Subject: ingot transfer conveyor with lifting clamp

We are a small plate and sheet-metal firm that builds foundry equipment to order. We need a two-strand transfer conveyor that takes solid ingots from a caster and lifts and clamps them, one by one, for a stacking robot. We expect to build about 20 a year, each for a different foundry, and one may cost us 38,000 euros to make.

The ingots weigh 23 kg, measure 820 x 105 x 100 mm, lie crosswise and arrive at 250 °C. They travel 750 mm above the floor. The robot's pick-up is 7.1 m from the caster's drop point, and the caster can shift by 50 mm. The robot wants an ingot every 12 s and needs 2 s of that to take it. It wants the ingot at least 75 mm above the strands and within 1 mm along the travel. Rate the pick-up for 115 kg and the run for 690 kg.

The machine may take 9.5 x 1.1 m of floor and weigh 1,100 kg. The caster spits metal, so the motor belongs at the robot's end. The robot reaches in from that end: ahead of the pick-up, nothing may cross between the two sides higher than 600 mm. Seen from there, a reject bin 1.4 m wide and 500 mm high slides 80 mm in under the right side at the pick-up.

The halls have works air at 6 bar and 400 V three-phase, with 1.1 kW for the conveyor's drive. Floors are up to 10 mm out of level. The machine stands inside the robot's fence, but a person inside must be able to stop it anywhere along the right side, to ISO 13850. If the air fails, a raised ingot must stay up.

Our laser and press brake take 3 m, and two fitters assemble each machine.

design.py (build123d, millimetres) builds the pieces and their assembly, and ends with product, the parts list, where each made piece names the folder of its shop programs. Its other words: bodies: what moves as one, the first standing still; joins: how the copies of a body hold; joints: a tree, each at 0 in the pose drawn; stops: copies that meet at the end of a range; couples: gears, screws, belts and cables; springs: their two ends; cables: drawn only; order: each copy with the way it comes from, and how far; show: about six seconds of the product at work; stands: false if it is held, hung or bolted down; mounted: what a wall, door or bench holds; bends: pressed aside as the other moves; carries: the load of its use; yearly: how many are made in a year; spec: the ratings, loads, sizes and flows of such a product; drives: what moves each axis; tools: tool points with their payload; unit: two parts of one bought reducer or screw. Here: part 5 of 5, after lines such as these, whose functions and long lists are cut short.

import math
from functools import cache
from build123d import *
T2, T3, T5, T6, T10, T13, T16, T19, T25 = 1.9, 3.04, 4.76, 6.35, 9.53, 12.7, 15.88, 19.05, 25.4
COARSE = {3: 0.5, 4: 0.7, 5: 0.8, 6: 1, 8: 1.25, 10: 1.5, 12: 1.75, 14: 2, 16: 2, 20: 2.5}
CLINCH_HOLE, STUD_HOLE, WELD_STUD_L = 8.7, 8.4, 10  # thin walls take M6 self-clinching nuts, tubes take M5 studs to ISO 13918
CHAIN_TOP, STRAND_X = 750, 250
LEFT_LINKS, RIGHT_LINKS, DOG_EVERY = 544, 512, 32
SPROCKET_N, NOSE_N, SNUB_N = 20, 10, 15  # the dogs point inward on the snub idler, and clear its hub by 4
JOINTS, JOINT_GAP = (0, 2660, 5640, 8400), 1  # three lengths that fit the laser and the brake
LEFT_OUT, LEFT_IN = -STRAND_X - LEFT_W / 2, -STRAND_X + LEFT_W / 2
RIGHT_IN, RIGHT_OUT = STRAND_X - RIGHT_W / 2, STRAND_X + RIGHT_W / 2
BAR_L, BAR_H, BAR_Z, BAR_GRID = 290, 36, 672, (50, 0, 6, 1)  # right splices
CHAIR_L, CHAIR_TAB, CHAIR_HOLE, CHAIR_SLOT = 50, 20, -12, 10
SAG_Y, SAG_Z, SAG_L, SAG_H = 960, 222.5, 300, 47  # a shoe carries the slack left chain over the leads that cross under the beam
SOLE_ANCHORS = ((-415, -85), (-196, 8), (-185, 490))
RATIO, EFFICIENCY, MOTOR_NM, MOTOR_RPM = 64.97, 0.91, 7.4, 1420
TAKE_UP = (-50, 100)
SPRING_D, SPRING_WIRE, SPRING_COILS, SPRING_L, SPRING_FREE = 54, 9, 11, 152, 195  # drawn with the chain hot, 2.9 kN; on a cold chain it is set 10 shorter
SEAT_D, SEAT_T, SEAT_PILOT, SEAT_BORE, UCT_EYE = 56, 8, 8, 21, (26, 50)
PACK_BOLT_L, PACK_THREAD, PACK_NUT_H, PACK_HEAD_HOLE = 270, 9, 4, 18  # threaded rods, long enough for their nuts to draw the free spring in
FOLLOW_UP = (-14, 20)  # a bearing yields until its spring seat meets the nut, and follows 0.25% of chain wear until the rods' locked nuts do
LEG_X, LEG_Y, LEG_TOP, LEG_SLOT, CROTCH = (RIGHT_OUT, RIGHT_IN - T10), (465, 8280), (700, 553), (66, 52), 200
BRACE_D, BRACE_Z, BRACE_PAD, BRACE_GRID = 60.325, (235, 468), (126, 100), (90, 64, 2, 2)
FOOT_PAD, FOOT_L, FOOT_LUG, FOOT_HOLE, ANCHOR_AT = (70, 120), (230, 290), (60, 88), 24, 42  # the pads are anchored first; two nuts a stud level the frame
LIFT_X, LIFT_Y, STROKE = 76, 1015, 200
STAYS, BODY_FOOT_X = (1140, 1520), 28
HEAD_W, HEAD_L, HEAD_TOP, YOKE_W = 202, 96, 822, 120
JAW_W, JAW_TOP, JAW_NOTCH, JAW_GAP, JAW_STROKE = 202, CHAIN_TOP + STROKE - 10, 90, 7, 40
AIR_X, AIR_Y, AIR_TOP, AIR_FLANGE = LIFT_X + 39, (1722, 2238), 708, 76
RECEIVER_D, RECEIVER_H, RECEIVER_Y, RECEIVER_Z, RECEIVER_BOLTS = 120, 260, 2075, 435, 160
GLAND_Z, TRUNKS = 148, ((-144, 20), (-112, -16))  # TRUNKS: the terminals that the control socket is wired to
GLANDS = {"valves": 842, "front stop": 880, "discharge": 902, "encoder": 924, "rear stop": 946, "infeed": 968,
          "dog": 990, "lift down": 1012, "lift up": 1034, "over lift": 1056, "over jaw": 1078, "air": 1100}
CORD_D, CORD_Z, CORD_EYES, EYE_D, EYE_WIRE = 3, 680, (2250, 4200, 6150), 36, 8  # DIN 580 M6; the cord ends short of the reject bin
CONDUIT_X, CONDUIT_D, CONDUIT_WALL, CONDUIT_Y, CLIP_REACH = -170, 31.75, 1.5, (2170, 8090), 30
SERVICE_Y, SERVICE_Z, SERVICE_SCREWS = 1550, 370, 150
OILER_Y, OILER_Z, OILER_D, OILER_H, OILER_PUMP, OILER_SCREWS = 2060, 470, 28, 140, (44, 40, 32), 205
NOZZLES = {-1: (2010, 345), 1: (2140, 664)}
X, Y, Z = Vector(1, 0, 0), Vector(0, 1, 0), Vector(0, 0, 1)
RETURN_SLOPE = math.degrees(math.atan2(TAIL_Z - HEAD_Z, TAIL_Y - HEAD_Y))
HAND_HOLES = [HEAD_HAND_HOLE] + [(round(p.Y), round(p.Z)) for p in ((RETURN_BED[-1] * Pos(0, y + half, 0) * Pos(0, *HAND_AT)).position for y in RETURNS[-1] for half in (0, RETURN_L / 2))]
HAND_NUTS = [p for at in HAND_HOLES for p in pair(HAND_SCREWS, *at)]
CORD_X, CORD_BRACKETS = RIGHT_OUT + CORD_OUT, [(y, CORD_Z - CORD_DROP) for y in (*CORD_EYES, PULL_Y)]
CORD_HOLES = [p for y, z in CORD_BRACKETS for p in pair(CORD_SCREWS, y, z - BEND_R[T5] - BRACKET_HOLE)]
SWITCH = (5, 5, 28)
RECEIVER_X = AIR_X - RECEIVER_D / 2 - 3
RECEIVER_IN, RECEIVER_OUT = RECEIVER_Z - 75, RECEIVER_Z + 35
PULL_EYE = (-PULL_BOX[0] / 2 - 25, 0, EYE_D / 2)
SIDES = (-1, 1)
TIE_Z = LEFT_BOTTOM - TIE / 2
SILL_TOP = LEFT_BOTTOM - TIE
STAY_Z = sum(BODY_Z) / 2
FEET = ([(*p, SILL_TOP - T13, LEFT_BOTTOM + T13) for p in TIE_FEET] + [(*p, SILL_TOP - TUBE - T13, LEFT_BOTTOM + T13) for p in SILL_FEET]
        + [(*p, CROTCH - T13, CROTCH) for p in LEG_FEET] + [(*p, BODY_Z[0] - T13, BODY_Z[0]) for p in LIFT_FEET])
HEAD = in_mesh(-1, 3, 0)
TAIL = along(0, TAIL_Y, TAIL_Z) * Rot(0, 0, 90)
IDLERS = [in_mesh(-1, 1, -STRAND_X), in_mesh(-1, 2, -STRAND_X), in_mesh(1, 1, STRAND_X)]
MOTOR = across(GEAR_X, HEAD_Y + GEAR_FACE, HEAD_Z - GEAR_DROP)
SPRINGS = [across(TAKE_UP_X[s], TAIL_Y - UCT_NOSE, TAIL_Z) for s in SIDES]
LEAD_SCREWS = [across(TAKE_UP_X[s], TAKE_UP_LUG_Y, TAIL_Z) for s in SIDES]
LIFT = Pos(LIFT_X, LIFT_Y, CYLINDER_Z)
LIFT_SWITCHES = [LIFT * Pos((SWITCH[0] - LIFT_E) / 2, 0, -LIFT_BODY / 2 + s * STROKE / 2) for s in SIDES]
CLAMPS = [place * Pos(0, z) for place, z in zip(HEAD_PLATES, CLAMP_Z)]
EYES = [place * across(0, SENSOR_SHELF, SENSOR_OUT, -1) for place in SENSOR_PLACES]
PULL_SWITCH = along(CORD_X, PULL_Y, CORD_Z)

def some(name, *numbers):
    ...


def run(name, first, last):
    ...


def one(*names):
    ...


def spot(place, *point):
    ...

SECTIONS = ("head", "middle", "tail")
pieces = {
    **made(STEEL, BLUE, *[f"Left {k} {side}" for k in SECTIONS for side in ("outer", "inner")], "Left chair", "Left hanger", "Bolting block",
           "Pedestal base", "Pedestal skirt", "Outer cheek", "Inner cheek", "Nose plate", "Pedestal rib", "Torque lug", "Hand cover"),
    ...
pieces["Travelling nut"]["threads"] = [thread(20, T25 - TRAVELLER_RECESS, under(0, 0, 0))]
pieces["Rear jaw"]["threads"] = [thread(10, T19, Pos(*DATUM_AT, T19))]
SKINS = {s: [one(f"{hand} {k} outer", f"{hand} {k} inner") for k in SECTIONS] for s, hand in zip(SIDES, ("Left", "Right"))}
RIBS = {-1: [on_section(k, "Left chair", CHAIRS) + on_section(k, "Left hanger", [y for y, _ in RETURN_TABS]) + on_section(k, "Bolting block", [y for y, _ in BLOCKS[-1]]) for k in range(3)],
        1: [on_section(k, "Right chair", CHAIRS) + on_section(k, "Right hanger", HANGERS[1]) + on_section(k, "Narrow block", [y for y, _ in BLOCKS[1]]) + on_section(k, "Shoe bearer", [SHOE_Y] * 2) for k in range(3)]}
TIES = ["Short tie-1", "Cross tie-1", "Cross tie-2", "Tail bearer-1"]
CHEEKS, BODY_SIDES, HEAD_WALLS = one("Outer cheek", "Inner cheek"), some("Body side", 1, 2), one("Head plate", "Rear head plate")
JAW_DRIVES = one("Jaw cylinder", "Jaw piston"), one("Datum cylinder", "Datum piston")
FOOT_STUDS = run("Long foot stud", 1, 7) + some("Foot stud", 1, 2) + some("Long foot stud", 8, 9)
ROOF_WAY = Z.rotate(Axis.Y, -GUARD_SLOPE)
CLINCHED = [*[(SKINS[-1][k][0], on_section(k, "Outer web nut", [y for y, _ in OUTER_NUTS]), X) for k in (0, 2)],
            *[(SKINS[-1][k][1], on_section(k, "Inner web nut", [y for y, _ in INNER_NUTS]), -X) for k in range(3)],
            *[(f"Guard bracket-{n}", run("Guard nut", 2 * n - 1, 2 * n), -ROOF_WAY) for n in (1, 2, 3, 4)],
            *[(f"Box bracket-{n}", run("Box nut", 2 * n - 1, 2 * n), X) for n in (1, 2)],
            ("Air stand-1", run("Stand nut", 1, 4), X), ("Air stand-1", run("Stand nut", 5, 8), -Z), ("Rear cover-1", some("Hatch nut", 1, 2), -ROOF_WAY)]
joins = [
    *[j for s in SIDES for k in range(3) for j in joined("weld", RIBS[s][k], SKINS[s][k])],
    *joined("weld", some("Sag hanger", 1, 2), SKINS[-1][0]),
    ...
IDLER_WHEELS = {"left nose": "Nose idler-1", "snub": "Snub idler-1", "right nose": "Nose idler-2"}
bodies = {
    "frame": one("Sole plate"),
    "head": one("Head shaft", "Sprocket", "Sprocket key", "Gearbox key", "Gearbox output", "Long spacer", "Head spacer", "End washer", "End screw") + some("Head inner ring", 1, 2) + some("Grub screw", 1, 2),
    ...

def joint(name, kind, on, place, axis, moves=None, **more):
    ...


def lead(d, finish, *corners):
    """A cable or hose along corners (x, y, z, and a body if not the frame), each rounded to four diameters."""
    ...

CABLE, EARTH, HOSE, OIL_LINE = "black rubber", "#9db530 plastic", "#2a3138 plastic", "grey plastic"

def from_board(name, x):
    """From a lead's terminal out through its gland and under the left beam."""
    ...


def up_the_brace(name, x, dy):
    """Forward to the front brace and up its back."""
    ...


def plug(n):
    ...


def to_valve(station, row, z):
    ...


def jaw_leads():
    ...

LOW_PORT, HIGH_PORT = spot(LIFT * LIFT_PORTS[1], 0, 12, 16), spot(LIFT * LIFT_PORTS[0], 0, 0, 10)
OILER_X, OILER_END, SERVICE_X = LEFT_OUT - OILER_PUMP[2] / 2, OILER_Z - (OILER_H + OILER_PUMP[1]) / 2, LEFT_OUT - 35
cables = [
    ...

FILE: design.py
    lead(5, CABLE, *up_the_brace("discharge", -110, 38)[:-1], (RIGHT_OUT - 8, LEG_Y[0] + 38, BRACE_Z[1] - 35), (RIGHT_OUT - 8, LEG_Y[0] + 38, 560), (*plug(3)[:2], 590), plug(3)),
    *[lead(3, CABLE, *from_board(name, -60), (0, LIFT_Y, GLAND_Z + 5 * s), (place.position.X, LIFT_Y, GLAND_Z + 5 * s), spot(place, 0, 0, -s * SWITCH[2] / 2))
      for name, place, s in zip(("lift down", "lift up"), LIFT_SWITCHES, SIDES)],
    *jaw_leads(),
    lead(8, HOSE, LOW_PORT, (*LOW_PORT[:2], STAY_Z - 10), (LIFT_X, AIR_Y[0], STAY_Z - 10), *to_valve(3, 0, STAY_Z - 10)),
    lead(8, HOSE, HIGH_PORT, (LIFT_X, STAYS[0] - 30, HIGH_PORT[2]), (LIFT_X, STAYS[0] + 50, STAY_Z + 6), (LIFT_X, AIR_Y[0], STAY_Z + 6), *to_valve(3, 1, STAY_Z + 6)),
    lead(10, HOSE, (SERVICE_X, SERVICE_Y + 66, SERVICE_Z), (SERVICE_X, SERVICE_Y + 120, SERVICE_Z), (SERVICE_X, SERVICE_Y + 120, TIE_Z), (RECEIVER_X - 135, SERVICE_Y + 120, TIE_Z),
         (RECEIVER_X - 135, RECEIVER_Y, TIE_Z), (RECEIVER_X - 135, RECEIVER_Y, RECEIVER_IN), (RECEIVER_X - RECEIVER_D / 2 - 16, RECEIVER_Y, RECEIVER_IN)),
    lead(10, HOSE, (RECEIVER_X, RECEIVER_Y - RECEIVER_D / 2 - 16, RECEIVER_OUT), *to_valve(4, 1, RECEIVER_OUT)),
    lead(4, OIL_LINE, (OILER_X, OILER_Y - 7, OILER_END), (OILER_X, OILER_Y - 7, NOZZLES[-1][1]), (LEFT_OUT - 10, NOZZLES[-1][0] + 5, NOZZLES[-1][1])),
    lead(4, OIL_LINE, (OILER_X, OILER_Y + 7, OILER_END), (OILER_X, OILER_Y + 7, SILL_TOP + 15), (LEFT_IN, NOZZLES[1][0], SILL_TOP + 15), (RIGHT_OUT + 10, NOZZLES[1][0], SILL_TOP + 15), (RIGHT_OUT + 10, NOZZLES[1][0], NOZZLES[1][1] - 5)),
    lead(CORD_D, "red plastic", (CORD_X + EYE_D / 2, CORD_EYES[0], CORD_Z), spot(PULL_SWITCH, *PULL_EYE)),
]


def put(names, way=None, travel=40, **more):
    step = {"put": [names] if isinstance(names, str) else names, **more}
    return {**step, "from": [round(v, 4) for v in way], "travel": travel} if way is not None else step


def group(name, *steps):
    return {"group": name, "steps": list(steps)}


def nuts_of(copy):
    return [put(nuts, way, 10) for sheet, nuts, way in CLINCHED if sheet == copy]


def with_nuts(sheets, way, travel=40):
    """Sheets get their clinch nuts on the bench."""
    steps = []
    for sheet in sheets:
        name = f"{sheet.lower()} with nuts"
        steps += [group(name, put(sheet), *nuts_of(sheet)), put(f"@{name}", way, travel)] if nuts_of(sheet) else [put(sheet, way, travel)]
    return steps


def foot(n):
    return [group(f"foot {n}", put(f"Foot pad-{n}"), put(FOOT_STUDS[n - 1], Z), put(f"Foot nut-{n}", Z, FOOT_L[1])), put(f"@foot {n}", Z)]


def upper_nuts(first, last):
    return run("Foot nut", len(FEET) + first, len(FEET) + last)


def trestle(n):
    return [put(f"Post-{n}", Z), put(f"Post head-{n}", -X), put(f"Post ledge-{n}", X), put(run("Cleat", 2 * n - 1, 2 * n) + some("Weld stud", n), Z)]


def section(s, k):
    outer, inner = SKINS[s][k]
    take_up = [put(f"Take-up lug-{(s + 3) // 2}", X * -s), put(some("Take-up guide", s + 2, s + 3), X * -s)] if k == 2 else []
    sag = [put(some("Sag hanger", 1, 2), -Z)] if (s, k) == (-1, 0) else []
    return group(outer[:-len(" outer-1")].lower(), put(inner), *nuts_of(inner), *take_up, put(RIBS[s][k], X * s), *with_nuts([outer], X * s), *sag)


def splice(piece, bolt, each, n, half):
    """Bolts one half of the two splices at joint n; the splices come with their first half."""
    first = (2 * n + half) * each + 1
    steps = [] if half else [put(some(piece, n + 1, n + 3), Y, BAR_L)]
    return steps + [put(run(bolt, first + k * 4 * each, first + k * 4 * each + each - 1), X * s) for k, s in enumerate(SIDES)]


def beam(s, hand, *splices):
    """Each right section comes to rest on a post's ledge, and is bolted to that post at once."""
    post_bolts = lambda k: [put(run("Post bolt", 2 * k + 1, 2 * k + 2), -X)] if s > 0 else []
    steps = [section(s, 0), put(f"@{hand} head", Z, 600), *post_bolts(0)]
    for n in (0, 1):
        steps += [*splice(*splices, n, 0), section(s, n + 1), put(f"@{hand} {SECTIONS[n + 1]}", path=[[0, BAR_L / 2 + 5, 0], [0, 0, 600]]), *post_bolts(n + 1), *splice(*splices, n, 1)]
    return steps


def wear_rail_steps(n):
    """A rail is laid in with its shoulder screws behind the chairs, and pushed forward."""
    return [group(f"rail {n}", put(f"Wear rail-{n}"), put(run("Slide screw", 4 * n - 3, 4 * n), -Z)), put(f"@rail {n}", path=[[0, CHAIR_L / 2, 0], [0, 0, 80]]), put(f"Rail screw-{n}", Z, 60)]


def sleeve_steps(n):
    return [group(f"sleeve {n}", put(f"Guide sleeve-{n}"), put(f"Lift bush-{n}", Z, 50), put(f"Lift bush-{n + 4}", -Z, 50), put(f"Scraper-{n}", Z)), put(f"@sleeve {n}", -Z, 130)]


def head_plate_steps(n):
    out = Y * (2 * n - 3)
    return [group(f"head plate {n}", put(HEAD_WALLS[n - 1]), put(run("Jaw bush", 4 * n - 3, 4 * n), -out), put(run("Jaw scraper", 4 * n - 3, 4 * n), out)), put(f"@head plate {n}", out)]


def idler_steps(n, name, axle_copy, sleeve_copy, *path):
    return [group(f"{name} idler", put(IDLER_WHEELS[name]), put([f"Idler bearing-{n}", f"Idler inner ring-{n}"], X), put(f"Circlip-{n}", X), put(axle_copy, -X, 80), put(sleeve_copy, X)),
            put(f"@{name} idler", path=list(path)), put(f"Axle bolt-{2 * n - 1}", -X), put(f"Axle bolt-{2 * n}", X)]


def tail_end(n, spacer):
    out = X * (2 * n - 3)
    return [put([f"Take-up bearing-{n}", f"Tail inner ring-{n}"], out, 150), put(f"Grub screw-{n + 2}", Z), put(spacer, out, 100), put(f"Sprocket key-{n + 1}", Z),
            put(f"Sprocket-{n + 1}", out, 60), put(f"End washer-{n + 1}", out), put(f"End screw-{n + 1}", out),
            put(f"Spring seat-{n}", -Y), put(f"Take-up spring-{n}", -Y, SPRING_FREE), put(f"Travelling nut-{n}", -Y),
            put(run("Spring bolt nut", 2 * n - 1, 2 * n), out, 30), put(run("Spring bolt", 2 * n - 1, 2 * n), -Y, PACK_BOLT_L),
            *[put(run("Spring bolt nut", k + 2 * n - 1, k + 2 * n), -Y) for k in (4, 8)]]


def jaw_steps(n, *plate):
    out = Y * (2 * n - 3)
    return [put(f"Rod sleeve-{n}", out),
            group(f"jaw {n}", *plate, put(run("Jaw rod", 2 * n - 1, 2 * n), -out), put(run("Wear pad", 2 * n - 1, 2 * n), -out), put(run("Pad screw", 4 * n - 3, 4 * n), -out)),
            put(f"@jaw {n}", out, 160), put(f"Rod washer-{n}", out, 80), put(f"Rod screw-{n}", out, 100)]


def jaw_cylinder_steps(n, fittings, way):
    out = Y * (2 * n - 3)
    return [group(f"jaw cylinder {n}", put(JAW_DRIVES[n - 1]), put(fittings, way), put(f"Jaw switch-{n}", X * (2 * n - 3))),
            put(f"@jaw cylinder {n}", -out, 120), put(run("Jaw cylinder screw", 4 * n - 3, 4 * n), out)]


def sensor_steps(n, way):
    return [group(f"sensor {n}", put(f"Sensor bracket-{n}"), put(f"Sensor-{n}", Z, 120), put(f"Sensor nut-{n}", Z), put(f"Sensor nut-{n + len(EYES)}", -Z, 90)),
            put(f"@sensor {n}", Z, 250), put(run("Sensor screw", 2 * n - 1, 2 * n), path=[list(way * 70), [0, 0, 350]])]


KEY_WAY = (HEAD * Pos(1, 0, 0)).position - HEAD.position
order = [
    put("Sole plate-1"), put(run("Jack stud", 1, 4), Z), put(run("Jack nut", 1, 4), Z, 120), *[step for n in range(1, len(FEET) + 1) for step in foot(n)],
    put(run("Floor anchor", 1, len(FEET) + len(SOLE_ANCHORS)), Z, 500),  # set out, drilled and driven while nothing stands over them
    group("pedestal", put("Pedestal base-1"), put("Outer cheek-1", Z), put("Inner cheek-1", Z), put(one("Torque lug", "Pedestal rib"), Z), put("Nose plate-1", -Y), put("Pedestal skirt-1", -X)),
    put("@pedestal", Z, 170), put(run("Jack nut", 5, 8), Z, 100),
    group("front trestle", put(TIES[0]), *trestle(1), put(one("Stand pad") + some("Foot lug", 10, 11), Z), put(some("Foot lug", 1, 2), -Z)),
    group("middle trestle", put(TIES[1]), *trestle(2), put(some("Foot lug", 12, 13), Z), put(some("Foot lug", 3, 4), -Z)),
    group("tail stand", put("Stand sill-1"), put(TIES[2:], Z), *trestle(3), put("Gusset-1", -X), put(some("Cleat", 7, 8) + ["Weld stud-4"] + run("Foot lug", 14, 16), Z), put(run("Stand post", 1, 3), Z),
          put("Stand rail-1", Z), put(some("Stand stub", 1, 2), X), put(some("Cleat", 9, 10), X), put(run("Foot lug", 5, 7), -Z)),
    group("front leg", put("Forked leg-1"), put("Foot lug-8", -Z), put("Front brace-1", -X), put("Brace pad-1", -X)),
    group("rear leg", put("Rear leg-1"), put("Foot lug-9", -Z), put("Tail tie-1", -X), put("Tail tie pad-1", -X)),
    *[put(f"@{name}", Z, 450) for name in ("front trestle", "middle trestle", "tail stand", "front leg", "rear leg")],
    put(upper_nuts(1, 5), Z, 800), put(upper_nuts(6, 7), path=[[0, 0, 60], [-250, 0, 0]]), put(upper_nuts(8, 9), path=[[0, 0, FOOT_L[0] - CROTCH + 1], [60, 0, 0]]), put(run("Brace bolt", 1, 4), X),
    *beam(-1, "left", "Splice plate", "Left splice bolt", 3), put("Cheek shim-1", Z, 560), put(run("Cleat shim", 1, 6), Z, 160),
    put(run("Cheek bolt", 1, 6) + some("Cleat bolt", 1, 2, 5, 6, 9, 10, 13, 14, 17, 18, 19, 20), -X), put(run("Cheek bolt", 7, 12) + some("Cleat bolt", 3, 4, 7, 8, 11, 12, 15, 16) + some("Tie bolt", 1, 2), X),
    *beam(1, "right", "Splice bar", "Right splice bolt", 3), put(some("Leg bolt", 1, 2), X), put(some("Tie bolt", 3, 4), -X),

    *[put(f"Return rail-{n}", path=[[0, 0, 2], list(Y.rotate(Axis.X, RETURN_SLOPE) * JOINTS[3])]) for n in (1, 2, 3)], *[put(f"Return rail-{n}", Y, JOINTS[3]) for n in (4, 5, 6)],
    put(run("Return screw", 1, 3), -Z.rotate(Axis.X, RETURN_SLOPE), 220), put(run("Return screw", 4, 6), -Z, 60), put("Return shoe-1", Y, 700), put(some("Shoe screw", 1, 2), -Z),
    put("Sag shoe-1", path=[[0, SAG_L, 0], [0, 0, -100], [-500, 0, 0]]), put("Sag screw-1", -Z, 60),
    *[step for n in range(1, 7) for step in wear_rail_steps(n)],
    group("dog sensor", put("Dog sensor-1"), put("Sensor nut-9", -X)), put("@dog sensor", X), put("Sensor nut-10", path=[[-14, 0, 0], [0, 0, -120]]),
    # the head sprocket stands on a block on the pedestal's base, steadied through the nose slot and the hand hole, while its shaft goes in
    put("Sprocket-1", path=[[0, 20, 0], [0, 0, 520]]), group("head shaft", put("Head shaft-1"), put("Sprocket key-1", KEY_WAY)), put("@head shaft", -X, 450),
    put("Long spacer-1", -X, 260), put("Head spacer-1", X, 120),
    put(["Head bearing-1", "Head inner ring-1"], -X, 260), put(["Head bearing-2", "Head inner ring-2"], X, 100),
    *[put(run(name, first, first + 3), X * s) for name in ("Bearing washer", "Bearing bolt") for first, s in zip((1, 5), SIDES)], put(some("Grub screw", 1, 2), Z),
    *idler_steps(2, "snub", "Left axle-2", "Left axle sleeve-2", [0, 0, 165], [0, -350, 0]),
    *idler_steps(1, "left nose", "Left axle-1", "Left axle sleeve-1", [0, 0, 25], [0, -220, 0]),
    *idler_steps(3, "right nose", "Right axle-1", "Right axle sleeve-1", [0, -150, 0]),
    put("Take-up screw-1", -Y, 240), put("Take-up screw-2", -Y, 240), put(some("Thrust nut", 1, 2), Y, 540), put(some("Thrust nut", 3, 4), Y, 540), put("Lock screw-1", X), put("Lock screw-2", -X),
    group("tail shaft", put("Tail shaft-1"), put(one("Encoder", "Encoder hub"), -X, 180), *tail_end(1, "Middle spacer-1"), put("Tether screw-1", X), *tail_end(2, "Short spacer-1")),
    put("@tail shaft", Y, 360), put("End stop screw-1", X), put("End stop screw-2", -X),
    put(one("Left chain", "Left dogs"), in_place="threaded"), put(one("Right chain", "Right dogs"), in_place="threaded"),

    put("Gearbox key-1", KEY_WAY),
    group("gearmotor", put(one("Gearbox", "Gearbox output", "Gearbox input")), put(one("Motor", "Motor brake", "Motor cowl", "Motor shaft"), Y, 80),
          put(some("Motor bolt", 1, 2), path=[[0, -22, 0], [0, 0, 150]]), put(some("Motor bolt", 3, 4), path=[[0, -22, 0], [0, 0, -150]]),
          put("Torque arm-1", -X), put(run("Arm bolt", 1, 4), -X), put("Torque bush-1", -X)),
    put("@gearmotor", -X, 240), put("End washer-1", -X), put("End screw-1", -X), put("Torque bolt-1", -X, 60),

    group("lift body", put("Body side-1"), put(some("Body sole", 1, 2) + one("Stand seat"), -Z), put("Body side-2", Z, 200), put(some("Guide seat", 1, 2) + one("Cylinder plate"), Z),
          put(some("Body stay", 1, 2), -X), put(some("Cleat", 11, 12), -X), put(some("Weld stud", 5, 6), Z), put("Guide plate-1", Z), put(run("Guide bolt", 1, 4), Z),
          group("lift cylinder", put(one("Lift cylinder", "Lift piston")), put(one("Lift fitting", "Lift elbow"), Y), put(some("Lift switch", 1, 2), -X)),
          put("@lift cylinder", -Y, 160), put(run("Lift cylinder screw", 1, 4), Z), put("Body front-1", X), put(some("Front screw", 1, 2), X), put("Piston nut-1", Z, 60),
          group("carriage", put("Carriage beam-1"), put("Beam flange-1", -Y), put("Beam cap-1", Y), put("Rod flange-1", -Z), put(run("Lift guide rod", 1, 4), -Z), put("Hose gland-1", Y), put(some("Buffer", 1, 2), -Z),
                group("jaw head", *head_plate_steps(1), put(one("Yoke") + some("Head pillar", 1, 2), Y), put(run("Head screw", 1, 4), -Y), *head_plate_steps(2),
                      *jaw_cylinder_steps(1, some("Jaw elbow", 1, 3), X), group("anvil", put("Anvil-1"), put("Head side-1", -Z)), put("@anvil", Z, 220), put(run("Anvil screw", 1, 4), Z),
                      *jaw_cylinder_steps(2, ["Jaw fitting-1", "Jaw elbow-2"], -Z)),
                put("@jaw head", -Y), put(run("Flange bolt", 1, 4), Y),
                *[step for n in (1, 2, 3, 4) for step in sleeve_steps(n)]),
          put("@carriage", Z, 420), put("Piston nut-2", path=[[0, 0, 16], [150, 0, 0]]), put(some("Grease nipple", 1, 2), -Y, 20), put(some("Grease nipple", 3, 4), Y, 20),
          *jaw_steps(1, put("Front jaw-1"), put(some("Jaw post", 1, 2), -Y), put(some("Jaw cap", 1, 2), -Z), put(some("Jaw cap", 3, 4), Z)),
          *jaw_steps(2, put("Rear jaw-1"), put("Datum nut-1", Y), put("Datum screw-1", Y, 70))),
    put("@lift body", Z, 800), put(run("Cleat bolt", 21, 24), X), put(upper_nuts(10, 11), Z, 90),
    *with_nuts(one("Air stand"), Z, 500), put(some("Air stand bolt", 1, 2), Z), put(one("Air receiver", "Valve block"), -X, 100), put(some("Receiver bolt", 1, 2) + some("Valve screw", 1, 2), -X, 180),
    put("Grey cover-1", Z, 120), put(run("Cover screw", 1, 4), Z),

    put(one("Service unit", "Oil nozzle") + ["Earth lug-5"], -X), put(one("Lubricator pump", "Lubricator"), -X), *with_nuts(run("Guard bracket", 1, 4) + some("Box bracket", 1, 2), -X), put("Oil nozzle-2", X),
    put(run("Service screw", 1, 4) + run("Bracket screw", 1, 12) + one("Earth screw"), -X),
    group("terminal box", put("Terminal box-1"), put("Valve gland-1", X), *[put(gland, X) for gland in run("Signal gland", 1, len(GLANDS) - 1)], put("Motor gland-1", Z), put("Power socket-1", -Y), put("Control socket-1", Y),
          put(some("Earth lug", 1, 2), -X, 90), put(some("Earth nut", 1, 2), -X, 90), put("Earth lug-3", X), put("Earth nut-3", X)),
    put("@terminal box", -X, 120), put(run("Box screw", 1, 4), -X, 100), put("Field board-1", -X, 100), put(run("Board screw", 1, 10), -X, 100),
    group("lid", put("Box lid-1"), put("Earth lug-4", X), put("Earth nut-4", X)), put("@lid", -X), put(run("Lid screw", 1, 4), -X),
    put("Cable tray-1", path=[[0, 0, WELD_STUD_L + 2], [25, 0, 0], [0, 0, 450]]), put(some("Tray nut", 1, 2), Z),
    group("conduit", put("Conduit-1"), *[put(f"Conduit clip-{n}", Y, CONDUIT_Y[1] - CONDUIT_Y[0]) for n in (1, 2, 3, 4)], put("Conduit bush-1", -Y), put("Conduit bush-2", Y)),
    put("@conduit", path=[[0, 0, WELD_STUD_L + 2], [0, CONDUIT_Y[1], 0]]), put(run("Clip nut", 1, 4), Z),
    *[step for n, way in enumerate((X, X, X, -X), 1) for step in sensor_steps(n, way)],
    put(run("Hand cover", 1, len(HAND_HOLES)), Z, 500), put(run("Hand cover screw", 1, len(HAND_NUTS)), X),
    put(run("Cord bracket", 1, len(CORD_BRACKETS)), X), put(run("Cord screw", 1, len(CORD_HOLES)), X),
    put(some("Stop base", 1, 2) + one("Pull switch") + run("Cord eye", 1, len(CORD_EYES)), X), put(run("Stop screw", 1, 6), X), *[put([f"Stop lid-{n}", f"Stop button-{n}"], X) for n in (1, 2)],
    put("Nip guard-1", -X, 80), put("Nip guard-2", X, 80), put(some("Left nip screw", 1, 2), -X), put(some("Right nip screw", 1, 2), X),
    *with_nuts(one("Rear cover"), ROOF_WAY, 150), put("Hatch-1", ROOF_WAY), put(run("Guard screw", 5, 8) + some("Hatch screw", 1, 2), ROOF_WAY),
    put("Drive guard-1", ROOF_WAY, 150), put(run("Guard screw", 1, 4), ROOF_WAY), put("Guard screw-9", -X),
]

INDEX = 360 * DOG_EVERY / SPROCKET_N  # degrees of the head shaft from one pair of dogs to the next
HEAD_NM = round(MOTOR_NM * RATIO * EFFICIENCY)
SCREW_LEAD = COARSE[20] / 360
JAW_JOINTS = ("front jaw", "rear jaw")

product = {
    "name": "Ingot transfer conveyor with lifting clamp",
    "yearly": 20,
    "pieces": pieces,
    "bodies": bodies,
    "joins": joins,
    "joints": [
        joint("head", "hinge", "frame", HEAD * Pos(0, 0, -STRAND_X), X),
        joint("rotor", "hinge", "frame", MOTOR, Y),
        *[joint(name, "hinge", "frame", place, X) for name, place in zip(IDLER_WHEELS, IDLERS)],
        joint("take-up", "slide", "frame", TAIL, Y, range=list(TAKE_UP)),
        joint("left screw", "hinge", "frame", LEAD_SCREWS[0], Y, holds_by=["Lock screw-1", "Take-up screw-1"]),
        joint("right screw", "hinge", "frame", LEAD_SCREWS[1], Y, holds_by=["Lock screw-2", "Take-up screw-2"]),
        joint("follow-up", "slide", "take-up", TAIL, Y, range=list(FOLLOW_UP), holds_by="load"),  # the springs balance the chains' pull
        joint("tail", "hinge", "follow-up", TAIL, X),
        joint("lift", "slide", "frame", LIFT, Z, "carriage", range=[-STROKE, 0]),
        joint("front jaw", "slide", "carriage", CLAMPS[0], -Y, range=[0, JAW_STROKE]),
        joint("rear jaw", "slide", "carriage", CLAMPS[1], Y, range=[0, JAW_STROKE]),
    ],
    "stops": [
        {"joint": "take-up", "at": TAKE_UP[0], "between": ["Travelling nut-1", "Thrust nut-3"]},
        {"joint": "take-up", "at": TAKE_UP[1], "between": ["Take-up bearing-1", "End stop screw-1"]},
        {"joint": "follow-up", "at": FOLLOW_UP[0], "between": ["Spring seat-1", "Travelling nut-1"]},
        {"joint": "follow-up", "at": FOLLOW_UP[1], "between": ["Spring bolt nut-5", "Travelling nut-1"]},
        *[{"joint": "lift", "at": at, "between": ["Lift piston-1", "Lift cylinder-1"]} for at in (-STROKE, 0)],
        *[{"joint": "front jaw", "at": at, "between": JAW_DRIVES[0]} for at in (0, JAW_STROKE)],
        {"joint": "rear jaw", "at": 0, "between": ["Datum screw-1", "Rear head plate-1"]},
        {"joint": "rear jaw", "at": JAW_STROKE, "between": JAW_DRIVES[1]},
    ],
    "springs": [{"copy": f"Take-up spring-{n}", "from": ["take-up", spot(place, 0, 0, SEAT_T + SPRING_L)], "to": ["follow-up", spot(place, 0, 0, SEAT_T)]} for n, place in enumerate(SPRINGS, 1)],
    "bends": [[f"Buffer-{n}", "Guide plate-1"] for n in (1, 2)],
    "couples": [
        {"follows": "rotor", "drive": "head", "ratio": RATIO, "between": ["Gearbox input-1", "Gearbox output-1"], "unit": True},
        {"follows": "snub", "drive": "head", "between": ["Snub idler-1", "Sprocket-1"], "belt": "Left chain-1", "crossed": True},
        {"follows": "left nose", "drive": "head", "between": ["Nose idler-1", "Sprocket-1"], "belt": "Left chain-1"},
        {"follows": "tail", "drive": "head", "between": ["Sprocket-2", "Sprocket-1"], "belt": "Left chain-1"},
        {"follows": "right nose", "drive": "tail", "between": ["Nose idler-2", "Sprocket-3"], "belt": "Right chain-1"},
        {"follows": "take-up", "drive": "left screw", "ratio": -SCREW_LEAD, "between": ["Travelling nut-1", "Take-up screw-1"]},
        # each screw is turned with a spanner, its lock screw slackened; the take-up can't drive the right one
        {"follows": "right screw", "drive": "take-up", "ratio": -1 / SCREW_LEAD, "between": ["Take-up screw-2", "Travelling nut-2"]},
    ],
    "drives": [
        {"joint": "head", "by": ["Motor-1", "Motor shaft-1"], "rated": HEAD_NM, "peak": round(1.5 * HEAD_NM), "speed": round(6 * MOTOR_RPM / RATIO), "brake": True},
        {"joint": "lift", "by": ["Lift cylinder-1", "Lift piston-1"], "rated": 3016, "peak": 3016, "speed": 150},
        {"joint": "front jaw", "by": JAW_DRIVES[0], "rated": 1057, "peak": 1178, "speed": 80},  # closing and opening force
        {"joint": "rear jaw", "by": JAW_DRIVES[1], "rated": 1750, "peak": 1870, "speed": 80},
    ],
    "tools": [{"on": "Anvil-1", "at": [0, LIFT_Y, HEAD_TOP + T13], "payload_kg": 115}],
    "cables": cables,
    "order": order,
    "show": [
        {"move": dict.fromkeys(JAW_JOINTS, JAW_STROKE), "seconds": 0.5},
        {"move": {"lift": -STROKE}, "seconds": 1.4},
        {"move": {"head": INDEX}, "seconds": 4.4, "steady": True},
        {"move": {"lift": 0}, "seconds": 1.4},
        {"move": {"rear jaw": 0}, "seconds": 0.5},
        {"move": {"front jaw": 0}, "seconds": 0.5},
    ],
    "carries": [{"on": run("Wear rail", 1, 6), "newtons": 6770}, {"on": ["Anvil-1"], "newtons": 1130}],
    "stands": False,
    "mounted": one("Sole plate") + run("Foot pad", 1, len(FEET)) + run("Floor anchor", 1, len(FEET) + len(SOLE_ANCHORS)),
    "spec": {"grams": 920000, "volts": 400, "watts": 1100},
}
